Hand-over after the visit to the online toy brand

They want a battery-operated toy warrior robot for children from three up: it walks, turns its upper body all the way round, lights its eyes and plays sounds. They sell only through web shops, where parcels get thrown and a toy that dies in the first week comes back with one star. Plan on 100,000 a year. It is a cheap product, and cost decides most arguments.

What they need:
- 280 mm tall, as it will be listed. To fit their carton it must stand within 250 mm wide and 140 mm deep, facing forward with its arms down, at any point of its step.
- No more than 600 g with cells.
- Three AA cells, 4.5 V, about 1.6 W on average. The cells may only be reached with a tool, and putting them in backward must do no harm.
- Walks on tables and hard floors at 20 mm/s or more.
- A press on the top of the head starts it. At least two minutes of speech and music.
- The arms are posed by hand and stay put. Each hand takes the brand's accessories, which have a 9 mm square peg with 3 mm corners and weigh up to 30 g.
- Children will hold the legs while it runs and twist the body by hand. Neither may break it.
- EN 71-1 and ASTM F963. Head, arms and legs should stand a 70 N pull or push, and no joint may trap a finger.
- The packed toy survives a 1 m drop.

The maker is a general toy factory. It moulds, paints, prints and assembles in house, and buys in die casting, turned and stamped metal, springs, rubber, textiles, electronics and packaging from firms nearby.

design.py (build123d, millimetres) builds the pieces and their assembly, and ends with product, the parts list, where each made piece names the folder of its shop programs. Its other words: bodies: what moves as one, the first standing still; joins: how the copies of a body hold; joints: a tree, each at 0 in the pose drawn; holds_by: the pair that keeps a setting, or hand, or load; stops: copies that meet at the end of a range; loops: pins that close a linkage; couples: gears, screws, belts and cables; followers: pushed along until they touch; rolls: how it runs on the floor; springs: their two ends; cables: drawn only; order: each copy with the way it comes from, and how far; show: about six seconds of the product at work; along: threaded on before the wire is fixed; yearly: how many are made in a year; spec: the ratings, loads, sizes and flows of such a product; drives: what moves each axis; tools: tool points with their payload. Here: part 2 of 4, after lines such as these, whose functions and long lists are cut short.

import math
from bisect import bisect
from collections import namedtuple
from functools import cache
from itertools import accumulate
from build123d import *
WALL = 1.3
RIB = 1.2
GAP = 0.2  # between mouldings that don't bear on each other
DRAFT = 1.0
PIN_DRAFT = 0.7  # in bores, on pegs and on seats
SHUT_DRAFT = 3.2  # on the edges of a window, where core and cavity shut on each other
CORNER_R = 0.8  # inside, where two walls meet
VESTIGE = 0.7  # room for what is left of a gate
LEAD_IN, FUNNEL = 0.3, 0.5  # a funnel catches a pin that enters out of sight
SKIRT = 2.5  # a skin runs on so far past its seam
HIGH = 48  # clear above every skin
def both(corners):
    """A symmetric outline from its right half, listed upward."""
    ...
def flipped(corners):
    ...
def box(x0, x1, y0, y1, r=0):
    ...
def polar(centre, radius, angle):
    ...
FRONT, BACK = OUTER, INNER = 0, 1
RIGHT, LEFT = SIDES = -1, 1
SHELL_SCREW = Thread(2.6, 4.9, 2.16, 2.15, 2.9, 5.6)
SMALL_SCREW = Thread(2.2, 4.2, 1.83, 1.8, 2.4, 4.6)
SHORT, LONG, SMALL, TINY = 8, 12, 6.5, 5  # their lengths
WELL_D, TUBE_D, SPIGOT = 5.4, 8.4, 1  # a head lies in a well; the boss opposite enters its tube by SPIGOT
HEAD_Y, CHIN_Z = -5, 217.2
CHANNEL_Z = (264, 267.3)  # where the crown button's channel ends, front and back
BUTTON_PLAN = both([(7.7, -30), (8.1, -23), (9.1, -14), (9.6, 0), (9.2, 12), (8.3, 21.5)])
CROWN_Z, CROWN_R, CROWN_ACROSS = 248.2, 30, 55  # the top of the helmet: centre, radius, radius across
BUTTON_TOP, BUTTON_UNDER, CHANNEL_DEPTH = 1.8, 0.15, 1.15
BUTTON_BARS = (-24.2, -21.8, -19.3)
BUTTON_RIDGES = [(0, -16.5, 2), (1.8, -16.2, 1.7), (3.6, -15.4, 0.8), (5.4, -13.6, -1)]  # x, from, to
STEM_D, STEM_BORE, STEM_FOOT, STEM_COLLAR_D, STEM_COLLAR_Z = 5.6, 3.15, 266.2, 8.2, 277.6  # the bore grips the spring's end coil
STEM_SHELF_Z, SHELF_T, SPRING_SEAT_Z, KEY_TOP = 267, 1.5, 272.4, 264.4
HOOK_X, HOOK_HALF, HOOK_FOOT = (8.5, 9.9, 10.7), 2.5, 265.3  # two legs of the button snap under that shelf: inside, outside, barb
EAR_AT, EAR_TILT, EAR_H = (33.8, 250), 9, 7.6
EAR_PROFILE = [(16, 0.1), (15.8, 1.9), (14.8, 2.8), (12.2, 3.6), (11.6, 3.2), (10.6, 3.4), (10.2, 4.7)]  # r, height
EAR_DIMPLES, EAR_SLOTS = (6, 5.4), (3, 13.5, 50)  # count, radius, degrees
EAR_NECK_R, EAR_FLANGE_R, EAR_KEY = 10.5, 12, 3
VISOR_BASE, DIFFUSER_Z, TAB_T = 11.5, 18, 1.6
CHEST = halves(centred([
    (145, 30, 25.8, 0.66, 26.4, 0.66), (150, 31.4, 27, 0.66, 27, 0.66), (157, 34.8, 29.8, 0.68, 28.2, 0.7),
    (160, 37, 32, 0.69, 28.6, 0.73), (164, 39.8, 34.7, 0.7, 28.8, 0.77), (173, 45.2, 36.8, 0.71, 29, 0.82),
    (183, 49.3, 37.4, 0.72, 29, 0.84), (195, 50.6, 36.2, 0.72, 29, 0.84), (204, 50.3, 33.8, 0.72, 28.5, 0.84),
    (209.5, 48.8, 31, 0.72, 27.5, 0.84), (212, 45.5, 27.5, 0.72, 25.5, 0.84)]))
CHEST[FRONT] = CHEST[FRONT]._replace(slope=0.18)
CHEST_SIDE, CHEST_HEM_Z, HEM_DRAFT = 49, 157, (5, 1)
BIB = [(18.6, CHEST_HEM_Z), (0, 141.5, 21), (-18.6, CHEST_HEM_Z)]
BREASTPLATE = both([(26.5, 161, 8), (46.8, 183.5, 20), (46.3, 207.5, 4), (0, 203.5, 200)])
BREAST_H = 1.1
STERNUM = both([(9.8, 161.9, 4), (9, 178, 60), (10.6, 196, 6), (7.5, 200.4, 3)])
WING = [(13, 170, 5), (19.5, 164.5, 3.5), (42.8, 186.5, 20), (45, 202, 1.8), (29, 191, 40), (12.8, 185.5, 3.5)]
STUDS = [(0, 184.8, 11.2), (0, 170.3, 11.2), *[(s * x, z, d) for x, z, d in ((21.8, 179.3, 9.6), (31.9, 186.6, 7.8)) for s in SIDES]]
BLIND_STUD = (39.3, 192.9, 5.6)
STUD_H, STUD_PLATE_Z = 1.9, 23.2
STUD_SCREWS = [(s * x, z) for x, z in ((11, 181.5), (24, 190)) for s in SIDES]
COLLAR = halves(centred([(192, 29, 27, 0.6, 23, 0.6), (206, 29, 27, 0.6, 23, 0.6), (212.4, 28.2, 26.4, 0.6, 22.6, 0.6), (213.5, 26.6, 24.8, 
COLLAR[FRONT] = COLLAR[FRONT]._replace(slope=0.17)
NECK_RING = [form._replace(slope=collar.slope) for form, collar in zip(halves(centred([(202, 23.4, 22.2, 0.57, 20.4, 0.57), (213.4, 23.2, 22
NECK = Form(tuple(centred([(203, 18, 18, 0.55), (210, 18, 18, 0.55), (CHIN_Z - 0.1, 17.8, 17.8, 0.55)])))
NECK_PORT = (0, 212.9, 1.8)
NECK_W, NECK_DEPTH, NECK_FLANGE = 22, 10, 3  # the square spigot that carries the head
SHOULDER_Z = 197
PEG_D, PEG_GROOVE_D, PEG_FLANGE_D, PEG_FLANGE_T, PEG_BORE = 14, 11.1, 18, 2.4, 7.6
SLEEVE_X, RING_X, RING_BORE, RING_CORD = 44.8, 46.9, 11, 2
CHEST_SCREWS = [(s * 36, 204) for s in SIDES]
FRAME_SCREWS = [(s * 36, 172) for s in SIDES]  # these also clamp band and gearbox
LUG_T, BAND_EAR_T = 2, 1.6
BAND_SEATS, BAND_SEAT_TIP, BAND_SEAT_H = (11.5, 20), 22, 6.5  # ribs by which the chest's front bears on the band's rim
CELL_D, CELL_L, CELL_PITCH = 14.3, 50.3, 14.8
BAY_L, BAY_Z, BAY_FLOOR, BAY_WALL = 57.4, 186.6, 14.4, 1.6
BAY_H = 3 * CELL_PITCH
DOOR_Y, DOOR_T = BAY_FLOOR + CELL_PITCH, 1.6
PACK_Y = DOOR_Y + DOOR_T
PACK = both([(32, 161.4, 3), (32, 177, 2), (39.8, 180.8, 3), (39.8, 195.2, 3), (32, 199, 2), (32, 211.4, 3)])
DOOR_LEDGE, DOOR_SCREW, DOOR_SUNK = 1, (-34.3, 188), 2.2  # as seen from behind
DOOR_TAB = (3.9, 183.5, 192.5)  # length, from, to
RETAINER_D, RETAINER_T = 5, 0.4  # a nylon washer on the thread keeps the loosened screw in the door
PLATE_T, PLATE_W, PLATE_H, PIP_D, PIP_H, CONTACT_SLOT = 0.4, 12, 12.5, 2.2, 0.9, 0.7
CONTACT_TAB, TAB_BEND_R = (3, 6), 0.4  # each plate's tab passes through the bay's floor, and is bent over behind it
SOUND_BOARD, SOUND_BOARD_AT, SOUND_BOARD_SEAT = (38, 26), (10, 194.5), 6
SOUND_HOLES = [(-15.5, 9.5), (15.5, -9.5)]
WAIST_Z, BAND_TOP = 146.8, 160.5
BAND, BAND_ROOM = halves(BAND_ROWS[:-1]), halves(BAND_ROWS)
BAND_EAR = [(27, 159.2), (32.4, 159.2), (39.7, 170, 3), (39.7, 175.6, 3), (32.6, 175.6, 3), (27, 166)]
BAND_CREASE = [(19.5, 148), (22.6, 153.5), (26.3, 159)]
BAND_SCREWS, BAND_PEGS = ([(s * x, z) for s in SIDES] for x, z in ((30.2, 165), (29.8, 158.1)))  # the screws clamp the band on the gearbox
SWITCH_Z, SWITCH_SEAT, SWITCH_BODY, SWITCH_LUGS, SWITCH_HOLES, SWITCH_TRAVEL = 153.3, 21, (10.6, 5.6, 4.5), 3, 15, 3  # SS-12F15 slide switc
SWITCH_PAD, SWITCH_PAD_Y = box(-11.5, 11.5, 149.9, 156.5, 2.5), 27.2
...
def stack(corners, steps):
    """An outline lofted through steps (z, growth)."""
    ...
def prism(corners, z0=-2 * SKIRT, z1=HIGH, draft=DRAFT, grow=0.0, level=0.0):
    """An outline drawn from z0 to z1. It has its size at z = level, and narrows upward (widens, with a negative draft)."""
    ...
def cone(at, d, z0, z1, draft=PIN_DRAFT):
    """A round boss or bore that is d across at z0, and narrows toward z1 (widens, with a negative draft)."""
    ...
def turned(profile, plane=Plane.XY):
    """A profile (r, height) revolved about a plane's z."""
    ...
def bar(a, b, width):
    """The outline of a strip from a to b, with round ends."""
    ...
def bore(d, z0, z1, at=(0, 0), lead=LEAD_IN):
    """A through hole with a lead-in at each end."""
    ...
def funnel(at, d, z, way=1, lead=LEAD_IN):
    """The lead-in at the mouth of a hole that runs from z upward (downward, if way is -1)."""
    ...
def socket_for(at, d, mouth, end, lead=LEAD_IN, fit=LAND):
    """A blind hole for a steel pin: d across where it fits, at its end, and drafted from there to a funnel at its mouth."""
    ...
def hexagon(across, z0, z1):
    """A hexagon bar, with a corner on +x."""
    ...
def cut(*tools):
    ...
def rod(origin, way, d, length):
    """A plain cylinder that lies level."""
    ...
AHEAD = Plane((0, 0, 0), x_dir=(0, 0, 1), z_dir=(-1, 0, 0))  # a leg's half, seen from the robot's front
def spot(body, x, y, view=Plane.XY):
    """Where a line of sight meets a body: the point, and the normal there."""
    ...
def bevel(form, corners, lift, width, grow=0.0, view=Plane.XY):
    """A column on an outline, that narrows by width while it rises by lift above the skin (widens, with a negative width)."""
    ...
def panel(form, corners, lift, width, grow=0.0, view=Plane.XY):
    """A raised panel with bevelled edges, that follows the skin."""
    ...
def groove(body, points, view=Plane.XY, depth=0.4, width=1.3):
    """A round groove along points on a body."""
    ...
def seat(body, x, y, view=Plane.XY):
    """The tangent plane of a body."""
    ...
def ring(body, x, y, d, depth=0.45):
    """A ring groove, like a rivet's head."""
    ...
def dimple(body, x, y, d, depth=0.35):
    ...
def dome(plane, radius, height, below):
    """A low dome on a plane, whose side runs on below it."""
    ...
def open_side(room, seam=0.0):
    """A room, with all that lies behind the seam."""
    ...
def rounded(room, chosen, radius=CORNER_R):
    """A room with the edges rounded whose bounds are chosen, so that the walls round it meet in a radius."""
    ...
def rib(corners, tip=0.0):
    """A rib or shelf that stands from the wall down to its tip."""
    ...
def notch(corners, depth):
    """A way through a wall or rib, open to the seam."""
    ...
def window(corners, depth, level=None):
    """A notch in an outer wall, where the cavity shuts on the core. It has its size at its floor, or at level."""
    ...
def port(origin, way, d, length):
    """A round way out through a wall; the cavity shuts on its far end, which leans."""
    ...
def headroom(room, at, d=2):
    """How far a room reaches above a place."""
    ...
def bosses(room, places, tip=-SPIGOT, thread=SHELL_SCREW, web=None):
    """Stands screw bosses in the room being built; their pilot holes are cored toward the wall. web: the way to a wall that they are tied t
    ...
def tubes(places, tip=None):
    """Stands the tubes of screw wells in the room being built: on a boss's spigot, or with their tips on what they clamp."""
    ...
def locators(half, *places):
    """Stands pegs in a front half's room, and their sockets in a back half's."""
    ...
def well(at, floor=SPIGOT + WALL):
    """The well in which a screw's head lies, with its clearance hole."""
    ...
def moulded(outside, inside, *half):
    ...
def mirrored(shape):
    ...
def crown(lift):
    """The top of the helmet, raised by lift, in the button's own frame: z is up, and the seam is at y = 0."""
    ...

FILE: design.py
BUTTON_FOOT = CHANNEL_Z[FRONT] + CHANNEL_DEPTH


def button_outside():
    top, above = crown(BUTTON_TOP), Plane.XY.offset(CROWN_Z)
    with BuildPart() as part:
        add(top & prism(BUTTON_PLAN, BUTTON_FOOT - 1, 290, PIN_DRAFT, level=275))
        cut(*[groove(top, [(-5, y), (5, y)], above, 0.45) for y in BUTTON_BARS])
        for x, start, end in BUTTON_RIDGES:  # a fingerprint
            for s in SIDES if x else (1,):
                cut(groove(top, [(s * 0.8 * x, start), (s * x, (start + end) / 2), (s * 0.9 * x, end)], above, 0.3, 1))
        _, outer, tip = HOOK_X  # the hooks
        for reach, z in ((outer, STEM_COLLAR_Z + 0.3), (tip + 1, STEM_SHELF_Z)):
            add(prism(box(-reach, reach, -HOOK_HALF - 1, HOOK_HALF + 1), BUTTON_FOOT, z, 0.6, level=STEM_SHELF_Z))
    return part.part


def button_inside():
    inner, outer, tip = HOOK_X
    hook = [(inner, HOOK_FOOT), (outer - 0.3, HOOK_FOOT), (tip, STEM_SHELF_Z - 0.3), (tip + 0.85, 282), (inner - 0.2, 282)]
    width = prism(box(-2 * tip, 2 * tip, -HOOK_HALF, HOOK_HALF), BUTTON_FOOT, 282, -SHUT_DRAFT, level=STEM_COLLAR_Z)
    with BuildPart() as part:
        add(open_side(crown(BUTTON_UNDER), BUTTON_FOOT))
        cut(cone((0, 0), STEM_D, STEM_FOOT, 282, -0.6), cone((0, 0), STEM_COLLAR_D, STEM_COLLAR_Z, 282, -DRAFT))
        cut(*[prism(corners, -2 * HOOK_HALF, 2 * HOOK_HALF, 0).moved(Location(Plane.XZ)) & width for corners in (hook, flipped(hook))])
        add([cone((0, 0), STEM_BORE, SPRING_SEAT_Z, STEM_FOOT - 1, -2), cone((0, 0), STEM_BORE - 1.2, SPRING_SEAT_Z, STEM_COLLAR_Z, 0.6)])
        add(funnel((0, 0), STEM_BORE + 0.4, STEM_FOOT))
    return part.part


def make_crown_button():
    return moulded(button_outside, button_inside)


def make_ear():
    """A domed disc; the helmet closes in its groove."""
    groove_floor, (rim, edge) = -WALL - 0.3, EAR_PROFILE[-1]
    base, bore = groove_floor - 1.2, EAR_NECK_R - 1.7
    with BuildPart() as part:
        with BuildSketch(Plane.XZ):
            with BuildLine():
                Polyline((bore - 0.2, edge - 1.8), (bore, base), (EAR_FLANGE_R, base), (EAR_FLANGE_R, groove_floor), (EAR_NECK_R, groove_floor + 0.15),
                         (EAR_NECK_R, -0.05), (EAR_FLANGE_R, EAR_PROFILE[0][1]), *EAR_PROFILE)
                RadiusArc((rim, edge), (0, EAR_H), -(rim ** 2 + (EAR_H - edge) ** 2) / (2 * (EAR_H - edge)))
                Line((0, EAR_H), (0, EAR_H - 2))
                RadiusArc((0, EAR_H - 2), (bore - 0.2, edge - 1.8), 16)
            make_face()
        revolve(axis=Axis.Z)
        add(prism(box(EAR_NECK_R - 1, EAR_FLANGE_R - 0.2, -EAR_KEY / 2, EAR_KEY / 2), base + 0.5, 1, 0))  # key
        count, radius = EAR_DIMPLES
        face = part.part
        cut(*[Solid.make_sphere(1.7, Plane(p + n * 1.1, z_dir=n.cross(Vector(0, 0, 1)))) for p, n in (spot(face, *polar((0, 0), radius, 360 * k / count)) for k in range(count))])
        count, radius, span = EAR_SLOTS
        cut(*[groove(face, [polar((0, 0), radius, 360 * k / count + 40 + span * i / 2) for i in range(3)], depth=0.45) for k in range(count)])
    return part.part


# ================================================================ chest
def shoulder_facets(inset=0.0):
    facet = box(CHEST_SIDE, CHEST_SIDE + 8, 170, 220)
    return [prism(corners, draft=-PIN_DRAFT, grow=inset) for corners in (facet, flipped(facet))]


def neck_spigot():
    """A square spigot with a flange, on which the helmet closes."""
    half, under = NECK_W / 2, CHIN_Z + WALL + GAP
    return prism(both([(half, CHIN_Z - 1), (half, under), (half + NECK_FLANGE, under), (half + NECK_FLANGE, under + WALL + GAP)]), -SKIRT, NECK_DEPTH, PIN_DRAFT)


def bay(grow=0.0):
    return box(-BAY_L / 2 - grow, BAY_L / 2 + grow, BAY_Z - BAY_H / 2 - grow, BAY_Z + BAY_H / 2 + grow)


RETAINER_Y = DOOR_Y - DOOR_SUNK - RETAINER_T - GAP


def door_outline():
    (x0, z0, _), _, (x1, z1, _), _ = bay(DOOR_LEDGE)
    (x, z), (_, low, high), half, tongue = DOOR_SCREW, DOOR_TAB, 3.8, BAY_L / 2 + BAY_WALL + 0.3
    return [(x0, z0, 1), (x1, z0, 1), (x1, low), (tongue, low), (tongue, high), (x1, high), (x1, z1, 1), (x0, z1, 1),
            (x0, z + half), (x - half, z + half, 3.5), (x - half, z - half, 3.5), (x0, z - half)]


def contact_places():
    """End of the bay (+1 is the robot's left), z and width of each contact plate: two single ones, two bridges."""
    return [(s, BAY_Z + s * CELL_PITCH, PLATE_W) for s in SIDES] + [(s, BAY_Z - s * CELL_PITCH / 2, PLATE_W + CELL_PITCH) for s in SIDES]


def bay_pocket():
    """The cell bay, with cradles between the cells and slots for the contacts."""
    with BuildPart() as part:
        add(prism(bay(), BAY_FLOOR, HIGH, -0.6, level=BAY_FLOOR))
        for s in SIDES:
            cut(prism(box(-20, 20, BAY_Z + s * CELL_PITCH / 2 - 0.9, BAY_Z + s * CELL_PITCH / 2 + 0.9), BAY_FLOOR - 1, BAY_FLOOR + 3, 6, level=BAY_FLOOR))
        fillet([edge for edge in part.edges().group_by(Axis.Z)[0] if edge.bounding_box().size.X > CELL_D], CORNER_R)
        for s in SIDES:
            end = box(BAY_L / 2 - CONTACT_SLOT - RIB, BAY_L / 2 + 2, BAY_Z - BAY_H, BAY_Z + BAY_H)
            cut(prism(end if s > 0 else flipped(end), BAY_FLOOR - 1, DOOR_Y - 1.8, 0.6, level=DOOR_Y))
        for end, z, width in contact_places():
            wall, lip, low, high = BAY_L / 2, BAY_L / 2 - CONTACT_SLOT, z - width / 2 - 0.1, z + width / 2 + 0.1
            # a bridge's lower pip is a plus contact; this post and the lip below it keep the flat end of a reversed cell off it
            post = [(lip - 2, z - 1.75), (lip, z - 1.75), (lip, z - 3.9), (lip - 2, z - 3.9)] if width > PLATE_W else []
            slot = [(lip, low), (wall, low), (wall, high), (lip, high), (lip, high - 0.8), (lip - 2, high - 0.8), *post, (lip - 2, low + 0.8), (lip, low + 0.8)]
            add(prism(slot if end < 0 else flipped(slot), BAY_FLOOR, DOOR_Y, -0.6, level=BAY_FLOOR))
            way = box(lip, wall, z - CONTACT_TAB[0] / 2 - GAP, z + CONTACT_TAB[0] / 2 + GAP)
            add(prism(way if end < 0 else flipped(way), BAY_FLOOR - BAY_WALL - 0.5, BAY_FLOOR, 0))
    return part.part


def chest_outside(half):
    form = CHEST[half]
    with BuildPart() as part:
        add(skin(form))
        if half == FRONT:
            sunk = [bevel(form, corners, BREAST_H, -1.2, -1.2) for corners in (STERNUM, WING, flipped(WING))]
            add(panel(form, BREASTPLATE, BREAST_H, 2).cut(*sunk))
            add([turned([(0, -1), (d / 2 + 2.2, -1), (d / 2 + 0.8, 0.5), (0, 0.5)], seat(skin(form), x, z)) for x, z, d in STUDS[2:]])
            x, z, d = BLIND_STUD
            add([turned([(0, -0.8), (d / 2 + 0.9, -0.8), (d / 2 - 0.7, 0.6), (d / 2 - 1.2, 0.25), (0, 0.6)], seat(skin(form), s * x, z)) for s in SIDES])
        cut(*shoulder_facets())
        add(skin(COLLAR[half]))
        add(skin(NECK_RING[half]))
        add(skin(NECK))
        add(neck_spigot())
        hem = [(-60, 130), (60, 130), (60, CHEST_HEM_Z), *(BIB if half == FRONT else []), (-60, CHEST_HEM_Z)]
        cut(prism(hem, draft=-HEM_DRAFT[half]))
        if half == FRONT:
            cut(*[cone((x, z), d + 0.25, STUD_PLATE_Z + 2, HIGH, -0.6) for x, z, d in STUDS])
            cut(cone(NECK_PORT, NECK_PORT[2], 12, HIGH, -DRAFT))
        else:
            add(prism(PACK, 8, PACK_Y, PIN_DRAFT, level=PACK_Y))
            cut(prism(door_outline(), DOOR_Y, HIGH, -DRAFT, 0.15, DOOR_Y))
            cut(bay_pocket())
            cut(prism(box(BAY_L / 2 - 0.5, BAY_L / 2 + BAY_WALL + 0.4, DOOR_TAB[1] - 0.1, DOOR_TAB[2] + 0.1), DOOR_Y - DOOR_T - 0.1, DOOR_Y + 1, 0))
            cut(cone(DOOR_SCREW, 7.6, DOOR_Y - DOOR_SUNK, DOOR_Y + 1, 0), cone(DOOR_SCREW, SHELL_SCREW.pilot + 0.02, DOOR_Y - DOOR_SUNK + 1, DOOR_Y - DOOR_SUNK - SHORT + 0.5, 0.6))
            cut(cone(DOOR_SCREW, RETAINER_D + GAP, RETAINER_Y, DOOR_Y, 0))
            cut(*[well(at) for at in CHEST_SCREWS], *[well(at, LUG_T / 2 + BAND_EAR_T + WALL) for at in FRAME_SCREWS])
    return part.part


def chest_inside(half):
    room = skin(CHEST[half], WALL).cut(*shoulder_facets(WALL))
    clamped = LUG_T / 2 + BAND_EAR_T
    with BuildPart() as part:
        add(open_side(room))
        add(skin(NECK, WALL))
        if half == FRONT:
            add(skin(COLLAR[half], WALL))
        add(window(box(WALL - NECK_W / 2, NECK_W / 2 - WALL, CHIN_Z - 4, CHIN_Z + 6), NECK_DEPTH - WALL, 0))
        sleeve = box(SLEEVE_X, CHEST_SIDE + 2, SHOULDER_Z - PEG_FLANGE_D / 2, SHOULDER_Z + PEG_FLANGE_D / 2)
        cut(rib(sleeve), rib(flipped(sleeve)))
        add([port((s * (SLEEVE_X - 1), SHOULDER_Z, 0), (s, 0), PEG_D + 0.3, 7) for s in SIDES])
        if half == FRONT:
            bosses(room, CHEST_SCREWS, web=90)
            bosses(room, FRAME_SCREWS, clamped, web=-35)
            bosses(room, STUD_SCREWS, STUD_PLATE_Z, SMALL_SCREW)
            cut(*[rib(box(s * x - RIB / 2, s * x + RIB / 2, BAND_TOP, BAND_TOP + BAND_SEAT_H), BAND_SEAT_TIP) for x in BAND_SEATS for s in SIDES])
        else:
            wing = box(BAY_L / 2, PACK[2][0] - WALL, DOOR_TAB[1] - 0.8, DOOR_TAB[2] + 0.8)
            add([prism(wing, 10, DOOR_Y + 0.05, PIN_DRAFT, level=DOOR_Y), prism(flipped(wing), 10, DOOR_Y - DOOR_SUNK - BAY_WALL, PIN_DRAFT, level=DOOR_Y)])
            floor = BAY_FLOOR - BAY_WALL
            (x0, z0, _), _, (x1, z1, _), _ = bay(BAY_WALL - 0.15)
            cut(prism(box(x0, x1, z0, z1 + WALL / 2), floor, HIGH, -0.6, level=floor))  # the bay's walls, of which the upper joins the shoulders
            cut(cone(DOOR_SCREW, SHELL_SCREW.boss, DOOR_Y - DOOR_SUNK - SHORT - 0.7, HIGH, -PIN_DRAFT), rib(box(DOOR_SCREW[0] + 2, -BAY_L / 2, DOOR_SCREW[1] - 1, DOOR_SCREW[1] + 1), DOOR_Y - DOOR_SUNK - SHORT))
            tubes(CHEST_SCREWS)
            tubes(FRAME_SCREWS, clamped)
            bosses(prism(bay(), 0, floor, 0), [(-SOUND_BOARD_AT[0] - x, SOUND_BOARD_AT[1] + z) for x, z in SOUND_HOLES], SOUND_BOARD_SEAT, SMALL_SCREW)
    return part.part


def make_chest_front():
    return moulded(chest_outside, chest_inside, FRONT)


def make_chest_back():
    return moulded(chest_outside, chest_inside, BACK)


def stud_face(x, z, d, lift):
    """All that lies under the domed face of a stud."""
    plane, radius = seat(skin(CHEST[FRONT]), x, z), d / 2 + 3.5
    return dome(plane.offset(lift - 2.2), radius, 2.2, 6) + cone((x, z), d + 1, 0, plane.origin.Z + lift - 4.2, 0)


def studs_outside():
    """Six hollow studs on one carrier."""
    (_, top, _), (_, low, _), *_, (x, z, _) = STUDS
    carrier = both([(7, low - 7.2, 4), (9, low + 3), (STUDS[3][0] + 3.5, low + 2.2, 4), (x + 7, z + 1, 4), (x + 1.5, z + 7.4, 4), (20, z + 7.4, 4), (14, top + 4.5), (6, top + 7.2, 4)])
    with BuildPart() as part:
        add(prism(carrier, STUD_PLATE_Z - TAB_T - 1, STUD_PLATE_Z, level=STUD_PLATE_Z))
        add([cone((x, z), d + 0.1, STUD_PLATE_Z - 1, HIGH, 0.6) & stud_face(x, z, d, STUD_H) for x, z, d in STUDS])
        cut(*[cone(at, SMALL_SCREW.clear, 0, HIGH, 0) for at in STUD_SCREWS])
    return part.part


def studs_inside():
    under = STUD_PLATE_Z - TAB_T
    with BuildPart() as part:
        add(open_side(cone(STUDS[0], 2, under - 2, under - 1), under))
        add([cone((x, z), d - 2.6, under - 1, HIGH, 0.6) & stud_face(x, z, d, STUD_H - WALL) for x, z, d in STUDS])
    return part.part


def make_chest_studs():
    return moulded(studs_outside, studs_inside)


def make_battery_door():
    length, low, high = DOOR_TAB
    with BuildPart() as part:
        add(prism(door_outline(), DOOR_Y, PACK_Y, 0))
        add(prism(box(BAY_L / 2 + 0.2, BAY_L / 2 + length, low + 0.1, high - 0.1), DOOR_Y - DOOR_T, DOOR_Y, 0))
        add(cone(DOOR_SCREW, 7.2, DOOR_Y, DOOR_Y - DOOR_SUNK, 0))
        cut(cone(DOOR_SCREW, WELL_D - 0.2, PACK_Y - DOOR_SUNK, HIGH, 0), cone(DOOR_SCREW, SHELL_SCREW.clear, 0, HIGH, 0))
    return part.part


# ================================================================ waist
def band_outside(half):
    with BuildPart() as part:
        add(skin(BAND[half]))
        if half == FRONT:
            cut(*[groove(skin(BAND[half]), line, depth=0.2) for line in (BAND_CREASE, flipped(BAND_CREASE))])
        else:  # a pad for the switch, with a way for its knob
            reach, high = (SWITCH_TRAVEL + KNOB) / 2 + 2 * GAP, KNOB / 2 + 2 * GAP
            add(prism(SWITCH_PAD, 15, SWITCH_PAD_Y, level=SWITCH_PAD_Y))
            cut(prism(box(-reach, reach, SWITCH_Z - high, SWITCH_Z + high), SWITCH_SEAT, draft=-DRAFT, level=25))
        add([prism(corners, -SKIRT / 2, LUG_T / 2 + BAND_EAR_T, 0) for corners in (BAND_EAR, flipped(BAND_EAR))])
        cut(*[cone(at, SHELL_SCREW.clear, -SKIRT, HIGH, 0) for at in FRAME_SCREWS + BAND_SCREWS * (half == BACK)])
        if half == FRONT:
            add([cone(at, SHELL_SCREW.boss, LUG_T / 2, LONG - 1) for at in BAND_SCREWS])
    return part.part

def band_inside(half):
    room = rounded(skin(BAND_ROOM[half], WALL), lambda edge: edge.max.Z > 0 and edge.max.Y < SWITCH_Z) & prism(box(-45, 45, WAIST_Z, BAND_TOP + 3), draft=SHUT_DRAFT)
    deck, beside = box(BAND_EAR[0][0] - 0.4, 40, SWITCH_Z, 178), box(BAND_EAR[0][0] - 1, 42, BAND_TOP - 0.3, 178)
    with BuildPart() as part:
        add(open_side(room))
        under = rib(box(-42, 42, BAND_TOP - BAND_EAR_T, 180))
        cut(*[prism(corners, 0, HIGH, -SHUT_DRAFT) & under for corners in (deck, flipped(deck))])
        locators(half, *BAND_PEGS)
        add([prism(corners, -1, LUG_T / 2, 0) for corners in (beside, flipped(beside))])
        add(port((0, WAIST_Z + 4, 0), (0, -1), HUB_D + 0.4, 5))
        if half == FRONT:
            add([cone(at, SHELL_SCREW.pilot + 0.02, 0, LONG - 2, 0.6) for at in BAND_SCREWS])
        else:
            add(prism(SWITCH_PAD, 15, SWITCH_PAD_Y - WALL, grow=-WALL, level=SWITCH_PAD_Y) & prism(box(-4.6, 4.6, WAIST_Z, BAND_TOP), level=SWITCH_PAD_Y))
            for s in SIDES:
                cut(cone((s * SWITCH_HOLES / 2, SWITCH_Z), SMALL_SCREW.boss, SWITCH_SEAT, HIGH, -PIN_DRAFT))
                add(cone((s * SWITCH_HOLES / 2, SWITCH_Z), SMALL_SCREW.pilot + 0.02, SWITCH_SEAT - 1, SWITCH_SEAT + TINY + 0.1, 0.6))
    return part.part


def make_band_front():
    return moulded(band_outside, band_inside, FRONT)


def make_band_back():
    return moulded(band_outside, band_inside, BACK)


def hip_facets(inset=0.0):
    facet = box(PELVIS_SIDE, PELVIS_SIDE + 14, 100, BELT_Z)
    return [prism(corners, draft=-PIN_DRAFT, grow=inset) for corners in (facet, flipped(facet))]


def under_badge(offset=0.0):
    """All that lies behind the sloping floor of the badge's recess."""
    return Solid.make_box(120, 120, 40, Plane((-60, -60, offset - 40))).moved(Location(BADGE_SEAT))


def pelvis_outside(half):
    form = PELVIS[half]
    with BuildPart() as part:
        add(skin(form))
        add(skin(form, -CROTCH_H) & prism(CROTCH))
        if half == FRONT:
            add(panel(form, CODPIECE, CODPIECE_H, 1.8))
            cut(prism(BADGE, 0, draft=-DRAFT, grow=0.12, level=21) - under_badge())
            cut(*[cone(at, BADGE_PEG_D + 0.08, BADGE_PEG_TIP - 1, HIGH, -0.6) for at in BADGE_PEGS])
        else:
            cut(*[well(at) for at in PELVIS_SCREWS])
        cut(*hip_facets())
    return part.part


def pelvis_inside(half):
    room = rounded(skin(PELVIS[half], WALL).cut(*hip_facets(HIP_WALL)), lambda edge: edge.max.Z > 0 and edge.size.X + edge.size.Y > HIP_WALL)
    reach, low, high = HIP_TONGUE
    slot = box(HIP_PLATE_X - 0.05, HIP_PLATE_X + HIP_PLATE_T + 0.05, low - 0.05, high + 0.05)
    socket = box(HIP_PLATE_X - 1.4, HIP_PLATE_X + HIP_PLATE_T + 1.4, low - 1.4, high + 1.4)
    seat = SHOULDER_D / 2 + 0.05
    hip_way = box(PELVIS_SIDE - 4, PELVIS_SIDE + 1, HIP_Z - seat, HIP_Z + seat)  # bears on the hip plate's bosses
    with BuildPart() as part:
        add(open_side(room))
        cut(rib(box(-8.5, 8.5, WAIST_Z - DECK_T, WAIST_Z + 2)), rib(box(-8, 8, JOURNAL_SHELF_Z, JOURNAL_SHELF_Z + 1.5)))
        flat_edge = math.sqrt(JOURNAL_D ** 2 - JOURNAL_FLATS ** 2) / 2  # where the journal's flats bear
        add(window(box(-JOURNAL_FLATS / 2 - 0.05, JOURNAL_FLATS / 2 + 0.05, WAIST_Z - 5, WAIST_Z + 1), JOURNAL_D / 2 + 0.05, flat_edge))
        add(rod((0, JOURNAL_SHELF_Z - 1, 0), (0, 1), JOURNAL_NOSE + 0.15, 4))
        for s, turn in ((1, list), (-1, flipped)):
            cut(rib(turn(socket), PIVOTS + seat + GAP))
            add([notch(turn(slot), reach + 0.05), window(turn(hip_way), PIVOTS + seat, PIVOTS), port((s * (PELVIS_SIDE - 4), CRANK_Z, 0), (s, 0), CRANK_D + 2 * RUN, 5)])
        if half == FRONT:
            cut(prism(BADGE, 10, draft=-DRAFT, grow=1.3, level=19) - under_badge(-1.4))
            cut(*[cone(at, 5, BADGE_PEG_TIP, HIGH, -DRAFT) for at in BADGE_PEGS])
            bosses(room, PELVIS_SCREWS, web=90)
        else:
            tubes(PELVIS_SCREWS)
    return part.part


def make_pelvis_front():
    return moulded(pelvis_outside, pelvis_inside, FRONT)


def make_pelvis_back():
    return moulded(pelvis_outside, pelvis_inside, BACK)


def make_badge():
    with BuildPart() as part:
        add(skin(PELVIS[FRONT], -CODPIECE_H - 0.3) & prism(BADGE, 10, level=21))
        cut(under_badge())
        add([cone(at, BADGE_PEG_D, BADGE_PEG_TIP, spot(under_badge(1), *at)[0].Z, -0.6) for at in BADGE_PEGS])
    return part.part


# ================================================================ arm
def tongue(root, screw):
    """A flat tongue that a screw clamps between two bosses."""
    add(prism(bar(root, screw, TONGUE_W), -SKIRT / 2, TONGUE_T, 0))
    cut(cone(screw, SHELL_SCREW.clear, -SKIRT, HIGH, 0))


def tongue_seats(room, half, roots, screws):
    """The notches and the bosses that take tongues."""
    add([prism(bar(root, screw, TONGUE_W), -1, TONGUE_T + 0.1, 0, 0.1) for root, screw in zip(roots, screws)])
    if half == FRONT:
        bosses(room, screws, TONGUE_T)
    else:
        tubes(screws, TONGUE_T)


def cap_outside(half):
    neck, floor, flange, slot = PEG_D / 2, PEG_GROOVE_D / 2, PEG_FLANGE_D / 2, RING_CORD / 2 + 0.25
    peg = [(0, SLEEVE_X - PEG_FLANGE_T - 0.5), (flange, SLEEVE_X - PEG_FLANGE_T), (flange, SLEEVE_X - 0.35), (neck, SLEEVE_X - 0.1), (neck, RING_X - slot - 0.15), (floor, RING_X - slot + 0.1),
           (floor, RING_X + slot - 0.1), (neck, RING_X + slot + 0.15), (neck, CHEST_SIDE + 1.5), (0, CHEST_SIDE + 1.5)]
    with BuildPart() as part:
        add(skin(CAP))
        add(panel(CAP, CAP_PLATE, 0.7, 0.8))
        if half == FRONT:
            x, z, length, width, angle = CAP_SLOT
            ends = [polar((x, z), s * (length - width) / 2, angle) for s in SIDES]
            cut(bevel(CAP, bar(*ends, width), 0.7, -0.4, -0.4) - skin(CAP, -0.1))
            cut(*[ring(skin(CAP, -0.7), *each) for each in CAP_RINGS])
            cut(*[dimple(skin(CAP, -0.7), x, z, 0.35 * d) for x, z, d in CAP_RINGS])
        else:
            cut(well(CAP_SCREW, TONGUE_T + WALL))
        cut(*[groove(skin(CAP), line, depth=0.3) for line in CAP_LINES])
        cut(prism(CAP_CUT, draft=-PIN_DRAFT))
        add(turned(peg, Plane((0, SHOULDER_Z, 0), x_dir=(0, 0, -1), z_dir=(1, 0, 0))))
    return part.part


def cap_inside(half):
    room = skin(CAP, WALL) - prism(CAP_CUT, draft=-PIN_DRAFT, grow=WALL)
    with BuildPart() as part:
        add(open_side(room))
        add(rod((SLEEVE_X - 4, SHOULDER_Z, 0), (1, 0), PEG_BORE, 13))
        tongue_seats(room, half, [CAP_TONGUE], [CAP_SCREW])
        locators(half, *CAP_PEGS)
    return part.part


def make_left_cap_front():
    return moulded(cap_outside, cap_inside, FRONT)


def make_left_cap_back():
    return mirrored(moulded(cap_outside, cap_inside, BACK))


def make_right_cap_front():
    return mirrored(moulded(cap_outside, cap_inside, FRONT))


def make_right_cap_back():
    return moulded(cap_outside, cap_inside, BACK)


@cache
def upper_arm_body(inset=0.0):
    """The upper arm, between the cap's underside and the gauntlet's top."""
    with BuildPart() as part:
        add(skin(UPPER_ARM, inset))
        if not inset:
            add(panel(UPPER_ARM, BICEPS, 0.6, 1.2))
            cut(prism(bar(*BICEPS_LINE, 1), 2, 26, -4 * DRAFT, level=13) - skin(UPPER_ARM, -0.25))
        add(skin(SHOULDER_BALL, inset))
        for corners in (CAP_CUT, ELBOW_CUT):
            add(prism(corners, draft=PIN_DRAFT, grow=-GAP / 2 - inset), mode=Mode.INTERSECT)
    return part.part


def upper_arm_outside(half):
    with BuildPart() as part:
        add(upper_arm_body())
        tongue(CAP_TONGUE, CAP_SCREW)
        tongue(ELBOW_TONGUE, GAUNTLET_SCREWS[0])
    return part.part


def upper_arm_inside(half):
    room = upper_arm_body(WALL).cut(*[prism(bar(*ends, ARM_RIB), draft=-PIN_DRAFT) for ends in UPPER_ARM_RIBS])
    with BuildPart() as part:
        add(open_side(rounded(room, lambda edge: edge.max.Z > 0, ARM_CORNER_R)))
        locators(half, *UPPER_ARM_PEGS)
    return part.part


def make_upper_arm_a():
    """The front half of the left arm, and the back half of the right."""
    return moulded(upper_arm_outside, upper_arm_inside, FRONT)


def make_upper_arm_b():
    return mirrored(moulded(upper_arm_outside, upper_arm_inside, BACK))


def gauntlet_cuts(inset=0.0):
    return [prism(corners, draft=-PIN_DRAFT, grow=inset) for corners in (ELBOW_CUT, WRIST_CUT)]


def spine(inset=0.0):
    """A flat rib down the gauntlet's outer seam."""
    return prism(ARMOUR, -SKIRT / 2, SPINE_HALF - inset, grow=-0.2 - inset) & prism(box(SPINE_X, 120, 100, 180)) & skin(GAUNTLET, inset - SPINE_H)


def armour_plate(corners, lift):
    """A plate on the gauntlet's armour; the skin is steep there, so its edges follow the pull."""
    return skin(GAUNTLET, -ARMOUR_H - lift) & prism(corners, 2, 26, 4 * DRAFT, -0.6, 16)


@cache
def gauntlet_body():
    """What the front and the back half have in common."""
    with BuildPart() as part:
        add(skin(GAUNTLET))
        add(skin(GAUNTLET, -0.5) & prism(ELBOW_PLATE, 2, 26, 4 * DRAFT, level=14))
        add(skin(GAUNTLET, -ARMOUR_H) & prism(ARMOUR))
        add(spine().cut(*[prism(box(SPINE_X, 120, z - 0.4, z + 0.4), draft=-DRAFT) - skin(GAUNTLET, 0.4 - SPINE_H) for z in SPINE_NICKS]))
        add([cone(at, 1.3, SPINE_HALF - 0.5, SPINE_HALF + 0.5, 12) for at in SPINE_RIVETS])
        add([armour_plate(corners, 0.7) for corners in ARMOUR_PLATES])
        cut(*gauntlet_cuts())
    return part.part


def gauntlet_outside(half):
    with BuildPart() as part:
        add(gauntlet_body())
        if half == FRONT:
            add(armour_plate(ARMOUR_BOSS, 1.1) - prism(ARMOUR_BOSS, 0, draft=-DRAFT, grow=-ARMOUR_FRAME, level=20))
            add(armour_plate(ARMOUR_STRIP, 0.5))
            (*at, d), (wide, angle) = ARMOUR_RING, ARMOUR_SLOT
            face = seat(skin(GAUNTLET, -ARMOUR_H), *at)
            add(dome(face, d / 2, 1, 0.6) - prism(bar(polar(at, d, angle), polar(at, -d, angle), wide), face.origin.Z + 0.45, draft=-2 * DRAFT, level=face.origin.Z))
            cut(prism(CUFF_VENT, 0, draft=-DRAFT, level=16) - skin(GAUNTLET, 0.4))
        else:
            cut(*[well(at, TONGUE_T + WALL) for at in GAUNTLET_SCREWS])
    return part.part


@cache
def gauntlet_room():
    with BuildPart() as part:
        add(skin(GAUNTLET, WALL))
        add(skin(GAUNTLET, WALL - ARMOUR_H) & prism(ARMOUR, grow=-WALL))
        add(spine(WALL))
        cut(*gauntlet_cuts(WALL))
    return open_side(part.part)


def gauntlet_inside(half):
    with BuildPart() as part:
        add(gauntlet_room())
        tongue_seats(skin(GAUNTLET, WALL), half, (ELBOW_TONGUE, WRIST_TONGUE), GAUNTLET_SCREWS)
        locators(half, *GAUNTLET_PEGS)
    return part.part


def make_left_gauntlet_front():
    return moulded(gauntlet_outside, gauntlet_inside, FRONT)


def make_left_gauntlet_back():
    return mirrored(moulded(gauntlet_outside, gauntlet_inside, BACK))


def make_right_gauntlet_front():
    return mirrored(moulded(gauntlet_outside, gauntlet_inside, FRONT))


def make_right_gauntlet_back():
    return moulded(gauntlet_outside, gauntlet_inside, BACK)


def grip():
    (x, z), half = GRIP_AT, GRIP / 2
    return box(x - half, x + half, z - half, z + half, 3)


def fist_outside(half):
    top = FIST_STEPS[-1][0]
    with BuildPart() as part:
        add(stack(FIST, FIST_STEPS))
        cut(*[stack(bar(*line, 1.2), [(top - 0.6, -0.2), (top + 0.4, 0.5)]) for line in KNUCKLES])
        add(prism(WRIST_CUT, draft=PIN_DRAFT, grow=-GAP / 2), mode=Mode.INTERSECT)
        if half == FRONT:
            add(stack(THUMB, THUMB_STEPS))
        x, z = GRIP_AT
        ribs = [prism(box(*sorted((x + s * PINCH / 2, x + s * GRIP)), z - RIB / 2, z + RIB / 2), z1=20, draft=PIN_DRAFT) for s in SIDES]
        cut(prism(grip(), draft=-PIN_DRAFT).cut(*ribs))
        tongue(WRIST_TONGUE, GAUNTLET_SCREWS[1])
    return part.part


def fist_inside(half):
    depth = FIST_STEPS[-1][0] - WALL - GAP
    room = prism(FIST, -1, depth, 6, -WALL) & prism(WRIST_CUT, draft=PIN_DRAFT, grow=-GAP / 2 - WALL)
    with BuildPart() as part:
        add(open_side(rounded(room, lambda edge: edge.min.Z > depth - GAP)))
        if half == FRONT:
            add(prism(bar(*THUMB_ROOM), -1, THUMB_STEPS[-1][0] - WALL, level=10))
        cut(prism(grip(), 0, HIGH, -PIN_DRAFT, 1.4))
        locators(half, FIST_PEG)
    return part.part


def make_left_fist_front():
    return moulded(fist_outside, fist_inside, FRONT)


def make_left_fist_back():
    return mirrored(moulded(fist_outside, fist_inside, BACK))


def make_right_fist_front():
    return mirrored(moulded(fist_outside, fist_inside, FRONT))


def make_right_fist_back():
    return moulded(fist_outside, fist_inside, BACK)


# ================================================================ leg
HIP_AT, LINK_AT, THIGH_KNEE = (-PIVOTS, HIP_Z), (PIVOTS, HIP_Z), (-PIVOTS, HIP_Z - THIGH_L)
KNEE_AT, LINK_KNEE = (-PIVOTS, KNEE_Z), (PIVOTS, KNEE_Z)
KNEE_INSET = SHIN_X - THIGH_X  # the thigh's seam lies so deep in the shin's inner half


def crank_slot(width):
    return bar(polar(HIP_AT, CRANK_ARM - THROW - 0.1, SLOT_ANGLE), polar(HIP_AT, CRANK_ARM + THROW + 0.1, SLOT_ANGLE), width)


def thigh_outside(half):
    with BuildPart() as part:
        add(skin(THIGH[half]))
        cut(prism(THIGH_CUT, draft=-DRAFT))
        add(stack(KNUCKLE, KNUCKLE_STEPS))
        knee, hip = KNEE_PIN[0] + PIN_PLAY, HIP_AXLE.d + PIN_PLAY
        cut(cone(THIGH_KNEE, knee, 1, HIGH, 0), funnel(THIGH_KNEE, knee, KNUCKLE_HALF, -1))
        if half == OUTER:
            cut(cone(HIP_AT, HIP_WELL_D, HIP_SEAT, HIGH, -PIN_DRAFT), cone(HIP_AT, hip, 1, HIP_SEAT + 1, 0))
        else:
            add(cone(HIP_AT, 9.4, 5, THIGH_FACE))
            cut(cone(HIP_AT, hip, 1, HIGH, 0), funnel(HIP_AT, hip, THIGH_FACE, -1, FUNNEL), well(THIGH_SCREW))
            cut(stack(crank_slot(CRANK_PIN_D + GAP), [(5, -0.04), (THIGH_FACE - 0.8, 0.02), (THIGH_FACE + 0.2, 0.8)]))
            ends = [polar(HIP_AT, 2 * PIVOTS + GAP, s * SWING) for s in SIDES]  # the link's sleeve swings in this slot, which holds it in line for its axle
            cut(prism(bar(*ends, LINK_SLEEVE_D + 0.9), 2, draft=-DRAFT, level=8))
    return part.part


def thigh_inside(half):
    room = rounded(skin(THIGH[half], WALL) - prism(THIGH_CUT, draft=-DRAFT, grow=WALL), lambda edge: edge.max.Z > 0 and edge.max.Y < CRANK_Z and edge.size.X > 1)
    knuckle = stack(KNUCKLE, [(-1, -WALL), (4, -WALL - 0.2), (KNUCKLE_HALF - WALL, -WALL - 1.2)])
    link_face = LINK_T / 2 + (LINK_X - THIGH_X) * (1 if half == OUTER else -1)
    with BuildPart() as part:
        add(open_side(room))
        add(rounded(knuckle, lambda edge: edge.min.Z > KNUCKLE_HALF - WALL - GAP))
        cut(rib(box(-22, 0, 70, THIGH_KNEE[1] + KNEE_BOSS / 2 + 1)))  # the knuckle's tip is the knee pin's bearing
        add(window(box(PIVOTS - LINK_W / 2 - 1, PIVOTS + LINK_W / 2 + 0.7, KNEE_Z, 101), link_face + 1))
        cut(*[rib(bar(HIP_AT, polar(HIP_AT, 12, way), width)) for way, width in ((90, RIB), (180, 3 * RIB))])
        if half == OUTER:
            cut(cone(HIP_AT, HIP_WELL_D + 2 * WALL, 0, HIGH, -PIN_DRAFT), rib(bar(HIP_AT, polar(HIP_AT, 14, 270), RIB), 3))
            bosses(knuckle, [THIGH_SCREW])
        else:
            cut(cone(HIP_AT, HIP_AXLE.d + 3.6, 0, HIGH, -PIN_DRAFT), rib(crank_slot(CRANK_PIN_D + 3.2), 6.8))
            tubes([THIGH_SCREW])
        for at, d, end in ((HIP_AT, HIP_AXLE.d, (HIP_SEAT, THIGH_FACE)[half]), (THIGH_KNEE, KNEE_PIN[0], KNUCKLE_HALF)):  # each bore bears at its outer end
            add(socket_for(at, d + PIN_PLAY, 0, end)[1:])
    return part.part


def make_left_thigh_outer():
    return moulded(thigh_outside, thigh_inside, OUTER)


def make_left_thigh_inner():
    return mirrored(moulded(thigh_outside, thigh_inside, INNER))


def make_right_thigh_outer():
    return mirrored(moulded(thigh_outside, thigh_inside, OUTER))


def make_right_thigh_inner():
    return moulded(thigh_outside, thigh_inside, INNER)


def disc(sizes, half, inset=0.0):
    """A knee or ankle boss: a drum with a rounded shoulder, and a raised cap in a groove."""
    at, radius, depths = sizes
    r, top = radius - inset, depths[half] - inset
    cap = [(r - 4.8, top - 0.6), (0, top - 0.6)] if inset else [(r - 3.6, top - 0.9), (r - 3.8, top - 1.4), (r - 4.6, top - 1.4), (r - 4.9, top - 0.4), (r - 5.6, top), (0, top)]
    return turned([(0, 1), (r + 0.4, 1), (r, top - 4.2), (r - 0.9, top - 2.4), (r - 2.8, top - 1.1), *cap], Plane((*at, 0)))


def instep(inset=0.0):
    """The front of the boot, against which the toe cap lies."""
    return skin(INSTEP, inset) - prism(box(-70, TOE_Y, 0, 50), draft=-PIN_DRAFT, grow=inset)


def shin_outside(half):
    form, (plate, rim, pad) = SHIN[half], KNEE_LIFTS
    with BuildPart() as part:
        add(skin(form))
        add(skin(form, -plate) & prism(SHIN_PLATE, 8, HIGH, 0).moved(Location(AHEAD)))
        add(panel(form, KNEE_RIM, rim, 1.3, view=AHEAD))
        add(panel(form, KNEE_PAD, pad, 1.8, view=AHEAD))
        cut(prism(SHIN_TOP, draft=-SHIN_TOP_SLOPE))
        add(disc(KNEE_DISC, half))
        add(skin(CUFF[half]))
        cut(groove(skin(CUFF[half]), CUFF_SLOT, depth=0.3, width=2.6), ring(skin(CUFF[half]), *CUFF_RING), groove(skin(CUFF[half]), CUFF_LINE, AHEAD, 0.3))
        add(instep())
        add(skin(SOLE))
        add(prism(HEEL_RIB, -SKIRT / 2, HEEL_RIB_HALF, PIN_DRAFT))
        add(disc(ANKLE_DISC, half))
        if half == OUTER:
            add(skin(GUARD))
            add(cone(LINK_KNEE, KNEE_BOSS + 1, -2 * SKIRT, 1))  # this boss reaches past the seam
        else:
            cut(well(TOE_SCREW, TOE_TAB[0] / 2 + WALL), *[well(at) for at in SHIN_SCREWS])
    return part.part


def pin_seat(half, at, d, mouth, end, play):
    """A blind seat for a steel pin. The outer half grips the pin and stands it square; the inner half takes it with play, and all its funnels are equally wide at the mouth."""
    return socket_for(at, d - PIN_PRESS, mouth, end) if half == OUTER else socket_for(at, d + play, mouth, end + 2 * GAP, FUNNEL - (play - PIN_PLAY) / 2)

def shin_inside(half):
    rooms = [skin(SHIN[half], WALL), skin(CUFF[half], WALL), instep(WALL), skin(SOLE, WALL), disc(KNEE_DISC, half, WALL), disc(ANKLE_DISC, half, WALL),
             *[skin(SHIN[half], WALL - lift) & prism(corners, 8, HIGH, 0, -1.5).moved(Location(AHEAD)) for corners, lift in ((SHIN_PLATE, KNEE_LIFTS[0]), (KNEE_PAD, KNEE_LIFTS[1]))]]
    deck = prism(SHIN_TOP, draft=-SHIN_TOP_SLOPE, grow=WALL)
    shank = rounded(rooms[0] - deck, lambda edge: edge.max.Z > 0 and edge.min.Y > KNEE_Z and edge.size.X > 1)
    sole = rounded(rooms[3], lambda edge: edge.max.Z > 0)
    middle, link = ((SHIN_X - x) * (1 if half == INNER else -1) for x in (THIGH_X, LINK_X))
    with BuildPart() as part:
        add(open_side(shank))
        for room in [*rooms[1:3], sole, *rooms[4:]] + [skin(GUARD, WALL)] * (half == OUTER):
            add(room)
        cut(deck & prism(box(-40, 40, 80, 130), 0, HIGH, 0))
        top = SHIN_TOP[0][1] + 2
        add(prism(KNEE_MOUTH[half], -top - 1, -KNEE_Z - 4, 0).moved(Location(Plane.XZ)) & prism(box(-40, 40, KNEE_Z, top), draft=SHUT_DRAFT))
        toe, lintel = TOE_SCREW[0] + TUBE_D, TOE_HOOK[1] - 4.5
        openings = [(box(TOE_SCREW[0] - TOE_TAB[1] / 2 - 0.5, toe + 1, DECK_Z - 3, DECK_Z + 1), HUB_W / 2 + 0.7),  # for the toe cap's tab and hook, under the toe cap, and for the wheels
                    (box(TOE_Y - 1, TOE_Y + 3, TOE_HOOK[1] - 0.1, TOE_HOOK[1] + WALL + 0.1), TOE_HOOK[0] + GAP),
                    ([(toe, DECK_Z - 2.5), (TOE_Y + 3, DECK_Z - 2.5), (TOE_Y + 3, lintel), (TOE_Y - 1, lintel), (toe, DECK_Z + 2)], TOE_WINDOW),
                    *[(box(y - WHEEL_D / 2, y + WHEEL_D / 2, SOLE_Z - 1, SOLE_Z + 3), HUB_W / 2 + 0.3) for y in WHEELS_Y]]
        for opening in openings:
            add(window(*opening))
        posts, seats, end = [], [], middle + KNEE_PIN[1] / 2
        for at in [(y + dy, WHEEL_D / 2 + dz) for y in WHEELS_Y for dy, dz in ((0, 0), PAWL_AT)]:  # blind seats for the pins of wheel and pawl
            posts.append(cone(at, AXLE_BOSS, HUB_W / 2 + GAP, HIGH, -0.6) + rib(bar(at, (at[0], SOLE_Z + WALL), RIB), HUB_W / 2 + 1))
            seats += pin_seat(half, at, AXLE[0], HUB_W / 2 + GAP, AXLE[1] / 2, SOLE_PLAY)
        pivot = (WHEELS_Y[0] + PAWL_AT[0], WHEEL_D / 2 + PAWL_AT[1])
        posts.append(rib(bar(pivot, polar(pivot, PAWL_STOP, 90), RIB), PAWL_STOP_TIP) - cone(pivot, PAWL_ROOM, HUB_W / 2 + 1, 0, -PIN_DRAFT))  # the front pawl's stop
        for at, tip, room in ((KNEE_AT, middle + KNUCKLE_HALF + 0.15, rooms[0]), (LINK_KNEE, link + LINK_EYE / 2 + 0.15, rooms[4])):  # and for the knee's two pins, which set the halves to each other
            posts.append(cone(at, KNEE_BOSS, tip, HIGH, -PIN_DRAFT) + rib(bar(at, polar(at, KNEE_WEB, 270), RIB), max(tip + 1, 0.5)))
            seats += [*pin_seat(half, at, KNEE_PIN[0], tip, end, KNEE_PLAY), cone(at, KNEE_PIN[0] - 0.9, end - 1, max(headroom(room, at), end + 1), 0.6)]
        cut(*posts)
        add(seats)
        web = (SHELL_SCREW.boss if half == OUTER else TUBE_D) / 2 - 0.6  # ties the toe's boss to sole and deck
        cut(rib(box(TOE_SCREW[0] - web, TOE_SCREW[0] + web, SOLE_Z + 1, DECK_Z - 1), HUB_W / 2 + 0.4))
        if half == OUTER:
            bosses(rooms[3], [TOE_SCREW], TOE_TAB[0] / 2)
            for at, room in zip(SHIN_SCREWS, rooms):
                bosses(room, [at], web=0)
        else:
            tubes([TOE_SCREW], TOE_TAB[0] / 2)
            cut(rib(box(TOE_SCREW[0] - web + GAP, TOE_SCREW[0] + web - GAP, SOLE_Z + 1, TOE_SCREW[1]), TOE_TAB[0] / 2 + GAP))
            tubes(SHIN_SCREWS)
    return part.part


def make_left_shin_outer():
    return moulded(shin_outside, shin_inside, OUTER)


def make_left_shin_inner():
    return mirrored(moulded(shin_outside, shin_inside, INNER))


def make_right_shin_outer():
    return mirrored(moulded(shin_outside, shin_inside, OUTER))


def make_right_shin_inner():
    return moulded(shin_outside, shin_inside, INNER)


TOE_CAP_Z = DECK_Z + 0.1
TOE_HOLE = Vector(0, TOE_SCREW[0], TOE_SCREW[1] - TOE_CAP_Z)
HOOK_UNDER = TOE_HOOK[1] - TOE_CAP_Z


def toe_cap_outside():
    half, behind = TOE_HOOK[0], TOE_Y + WALL + GAP
    with BuildPart() as part:
        add(skin(TOE_CAP))
        cut(groove(skin(TOE_CAP), TOE_LINE, depth=0.3))
        add(prism(box(-half, half, TOE_Y - 1, behind + 1.5), HOOK_UNDER - 1, HOOK_UNDER + WALL, 0))  # hook
        add(prism(box(-half, half, behind, behind + 1.5), HOOK_UNDER, HOOK_UNDER + WALL + 2.5, 0))
        add(prism(box(-3, 3, TOE_HOLE.Y - 4, TOE_HOLE.Y + 4), TOE_HOLE.Z - 4, 0, 0))
    return part.part


def toe_cap_inside():
    (thick, wide), half = TOE_TAB, TOE_HOOK[0] + 0.4
    with BuildPart() as part:
        add(open_side(rounded(skin(TOE_CAP, WALL), lambda edge: edge.max.Z > 0 and edge.min.Y > TOE_Y - 2 * WALL)))
        add(window(box(-half, half, TOE_Y - 4, TOE_Y + 5), HOOK_UNDER))
        cut(prism(box(-thick / 2, thick / 2, TOE_HOLE.Y - wide / 2, TOE_HOLE.Y + wide / 2), TOE_HOLE.Z - wide / 2, HIGH, -0.6, level=TOE_HOLE.Z + wide / 2))
        add(rod(TOE_HOLE - Vector(2, 0, 0), (1, 0), SHELL_SCREW.clear, 4))
    return part.part


def make_toe_cap():
    return moulded(toe_cap_outside, toe_cap_inside)


# ================================================================ walking gear
THIGH_SHOULDER = THIGH_X - THIGH_FACE - 0.1
AXLE_END = THIGH_X + HIP_SEAT + RUN  # the washer bears here, and leaves the thigh free
LINK_AXLE_END = LINK_X + LINK_EYE / 2 + 0.5
CRANK_X, CRANK_HUB_L = HIP_PLATE_X - GAP, BEARING_L + 2 * GAP
AXLE_THREAD = (2.5, AXLE_SCREW[1] + 0.5, AXLE_SCREW[1] + 2.5)  # M3: tap drill, depths tapped and drilled


def stepped(*steps, lead=LEAD_IN):
    """The profile of a shaft through steps (diameter, from, to), chamfered at both ends."""
    (first, z0, _), (last, _, z1) = steps[0], steps[-1]
    flanks = [(d / 2, z) for d, *ends in steps for z in ends][1:-1]
    return [(0, z0), (first / 2 - lead, z0), (first / 2, z0 + lead), *flanks, (last / 2, z1 - lead), (last / 2 - lead, z1), (0, z1)]


def axle_profile(axle, end):
    return stepped((axle.d, -end, -HIP_PLATE_X), (axle.middle, -HIP_PLATE_X, HIP_PLATE_X), (axle.d, HIP_PLATE_X, end))


def shaft(profile):
    with BuildPart() as part:
        with BuildSketch(Plane.XZ):
            Polygon(*profile, align=None)
        revolve(axis=Axis.Z)
    return part.part


def make_hip_axle():
    """Both thighs swing on it; each end is tapped M3 for the screw that keeps a leg on."""
    (core, tapped, drilled), r = AXLE_THREAD, AXLE_SCREW[0] / 2
    point = drilled + core / 2 / math.tan(math.radians(59))
    with BuildPart() as part:
        add(shaft(axle_profile(HIP_AXLE, AXLE_END)))
        for s in SIDES:
            cut(turned([(0, 0), (r, 0), (r, tapped), (core / 2, tapped), (core / 2, drilled), (0, point)], Plane((0, 0, s * AXLE_END), z_dir=(0, 0, -s))))
    return part.part


def make_link_axle():
    return shaft(axle_profile(LINK_AXLE, LINK_AXLE_END))


def make_left_hip_plate():
    """Carries a crank, and is pressed on both axles; z is the distance from the robot's middle."""
    (reach, low, high), face, crank = HIP_TONGUE, HIP_PLATE_X + HIP_PLATE_T, (0, CRANK_Z)
    with BuildPart() as part:
        with BuildSketch(Plane.XY.offset(HIP_PLATE_X)):
            with Locations((0, (low + high) / 2)):
                RectangleRounded(2 * reach, high - low, 1)
        extrude(amount=HIP_PLATE_T, taper=DRAFT)
        add([cone(crank, BEARING_D + 1, HIP_PLATE_X, face, DRAFT), cone(crank, BEARING_D, HIP_PLATE_X + BEARING_L, face, -DRAFT)])
        for at in (HIP_AT, LINK_AT):
            add([cone(at, SHOULDER_D - 0.05, THIGH_SHOULDER, face, -DRAFT), prism(bar(at, crank, 1.6), face, HIP_PLATE_X + BEARING_L - 0.5, DRAFT, level=face)])
        for at, axle in ((HIP_AT, HIP_AXLE), (LINK_AT, LINK_AXLE)):
            cut(*socket_for(at, axle.d - PIN_PRESS, HIP_PLATE_X, THIGH_SHOULDER, HUB_LEAD, AXLE_GRIP))
        mouth = HIP_PLATE_X + BEARING_L
        cut(cone(crank, CRANK_HUB_D + JOURNAL_PLAY, mouth, HIP_PLATE_X, 0.6), funnel(crank, CRANK_HUB_D + JOURNAL_PLAY, mouth, -1))
    return part.part


def make_right_hip_plate():
    return mirrored(make_left_hip_plate())


LINK_SLEEVE = LINK_X - THIGH_SHOULDER - 0.15


def make_knee_link():
    """Hangs from its upper eye, along -y; that eye's sleeve stands out of the thigh, along +z."""
    knee, half = (0, -THIGH_L), LINK_EYE / 2
    with BuildPart() as part:
        add([prism(box(-LINK_W / 2, LINK_W / 2, -THIGH_L, 0), 0, s * LINK_T / 2, s * DRAFT) for s in SIDES])
        add([cone(at, LINK_EYE_D, 0, s * half, DRAFT) for at in ((0, 0), knee) for s in SIDES])
        add(cone((0, 0), LINK_SLEEVE_D, LINK_SLEEVE, half, -0.6))
        cut(bore(LINK_AXLE.d + PIN_PLAY, -half, LINK_SLEEVE), bore(KNEE_PIN[0] + PIN_PLAY, -half, half, knee, FUNNEL))
    return part.part


def make_crank():
    """Its hub runs in the hip plate. The blind hexagon sets its phase and its place on the shaft."""
    face = CRANK_HUB_L + CRANK_T
    with BuildPart() as part:
        add(cone((0, 0), CRANK_HUB_D, CRANK_HUB_L, 0, 0.6))
        chamfer(part.edges().sort_by(Axis.Z)[0], LEAD_IN)
        with BuildSketch(Plane.XY.offset(CRANK_HUB_L)):
            Circle(CRANK_D / 2)
            with Locations((VESTIGE - CRANK_D / 2, 0)):  # a flat for the gate
                Rectangle(CRANK_D, CRANK_D, align=(Align.MAX, Align.CENTER), mode=Mode.SUBTRACT)
        extrude(amount=CRANK_T)
        add(cone((THROW, 0), CRANK_PIN_D, face, face + CRANK_PIN_L, 0.6))
        chamfer(part.edges().sort_by(Axis.Z)[-1], FUNNEL)
        cut(cone((THROW, 0), 1.6, face + CRANK_PIN_L, face + 0.5))
        cut(hexagon(CRANKSHAFT_AF - PRESS, 0, CRANK_GRIP), funnel((0, 0), CRANKSHAFT_AF + LEAD_IN, 0))
    return part.part


def make_wheel():
    """A rim with a ratchet beside it; the steep faces look clockwise."""
    pitch, side, rim, (bead, foot) = 360 / RATCHET_TEETH, TYRE_W / 2, RIM_D / 2, RIM_BEAD
    with BuildPart() as part:
        add(turned([(0, -HUB_W / 2), (2.3, -HUB_W / 2), (2.45, side - 1.6), (rim - 1.5, side - 1.6), (rim - 1.4, -side), (rim - 0.05, -side),
                    (rim, -foot), (rim + bead - 0.02, bead - foot), (rim + bead, 0), (rim + bead - 0.02, foot - bead), (rim, foot), (rim - 0.05, side), (0, side)]))
        with BuildSketch(Plane.XY.offset(side)):
            Polygon(*[polar((0, 0), d / 2, PAWL_BITE + k * pitch + turn) for k in range(RATCHET_TEETH) for d, turn in ((RATCHET_ROOT, 0), (RATCHET_D, 0), (RATCHET_D, 3))], align=None)
        extrude(amount=HUB_W / 2 - side)
        cut(bore(AXLE[0] + WHEEL_PLAY, -HUB_W / 2, HUB_W / 2))
    return part.part


def make_tyre():
    """Stretched over the rim and its bead."""
    inner, (bead, foot) = (RIM_D - 0.3) / 2, RIM_BEAD
    with BuildPart() as part:
        Cylinder(WHEEL_D / 2, TYRE_W)
        fillet(part.edges().filter_by(GeomType.CIRCLE), 0.8)
        Hole(inner)
        cut(turned([(0, -foot), (inner, -foot), (inner + bead, bead - foot), (inner + bead, foot - bead), (inner, foot), (0, foot)]))
    return part.part


def make_pawl():
    """Lies on the ratchet by its own weight."""
    wheel, hub = (-PAWL_AT[0], -PAWL_AT[1]), PAWL_HUB / 2
    nose = [(*polar(wheel, RATCHET_D / 2 + 1.2, PAWL_BITE - 1), 0.6), (*polar(wheel, RATCHET_ROOT / 2, PAWL_BITE - 1), 0.2), (*polar(wheel, RATCHET_D / 2 + 0.7, PAWL_BITE - 21), 1)]
    with BuildPart() as part:
        add([cone((0, 0), PAWL_HUB, z, s * HUB_W / 2, 0.6) for z, s in ((TYRE_W / 2 + 0.4, 1), (TYRE_W / 2 + 0.4, -1))])
        add(prism([*nose, (0, 0.6 - hub), (0, hub - 0.3)], TYRE_W / 2 + 0.4, HUB_W / 2, 0))
        cut(bore(AXLE[0] + WHEEL_PLAY, -HUB_W / 2, HUB_W / 2, lead=0.2))
    return part.part


# ================================================================ gears
def flank(count, shift, module, addendum=1.0):
    """Radius and half angle of an involute tooth at its root, base, middle and tip."""
    pressure, pitch = math.radians(PRESSURE_ANGLE), module * count / 2
    base, root, tip = pitch * math.cos(pressure), pitch + module * (shift - 1.2), pitch + module * (shift + addendum)
    at_base = (math.pi / 2 + 2 * shift * math.tan(pressure)) / count - BACKLASH / (4 * pitch) + math.tan(pressure) - pressure
    start = max(base, root + 0.1)
    rolls = [(r, math.acos(min(base / r, 1))) for r in (root, start, (start + tip) / 2, tip)]
    return [(r, math.degrees(at_base - math.tan(a) + a)) for r, a in rolls]


def toothed(points, count, z):
    """The outline of a gear with a tooth on +x, from the points of one flank."""
    edges = []
    for k in range(count):
        up, down, following = ([Vector(*polar((0, 0), r, 360 * n / count + s * a), z) for r, a in points] for n, s in ((k, -1), (k, 1), (k + 1, -1)))
        edges += [Edge.make_line(*up[:2]), Edge.make_three_point_arc(*up[1:]), Edge.make_line(up[-1], down[-1]),
                  Edge.make_three_point_arc(*down[:0:-1]), Edge.make_line(down[1], down[0]), Edge.make_line(down[0], following[0])]
    return Wire(edges)


def spur(count, shift, z0, z1, module=MODULE):
    """Adds spur teeth to the part being built; the finest pinions are topped, so that their tips keep a land."""
    addendum = 0.9 if shift > 0 and module == MODULE else 1
    extrude(Face(toothed(flank(count, shift, module, addendum), count, z0)), amount=z1 - z0, dir=(0, 0, 1))


def dogs(z, grow=0.0):
    """The ramped teeth of a slipping clutch."""
    ridge = box(SHAFT_D / 2 + 0.7, DOG_R, -DOG_W / 2, DOG_W / 2)
    tooth = stack(ridge, [(z, grow), (z + DOG_H + grow, grow - DOG_H / math.tan(math.radians(DOG_RAMP)))])
    return [tooth.rotate(Axis.Z, 360 * k / DOGS) for k in range(DOGS)]


def compound_gear(teeth, levels, pinion_module=MODULE):
    """A wheel over a pinion, that runs free on its pin; z = 0 is the wheel's underside."""
    foot, top = levels[0] - levels[1], levels[2] - levels[1]
    with BuildPart() as part:
        spur(teeth[1], SHIFT, foot, 0, pinion_module)
        spur(teeth[0], -SHIFT, 0, top)
        cut(bore(GEAR_PIN[0] + GEAR_PLAY, foot, top, lead=0.2))
    return part.part
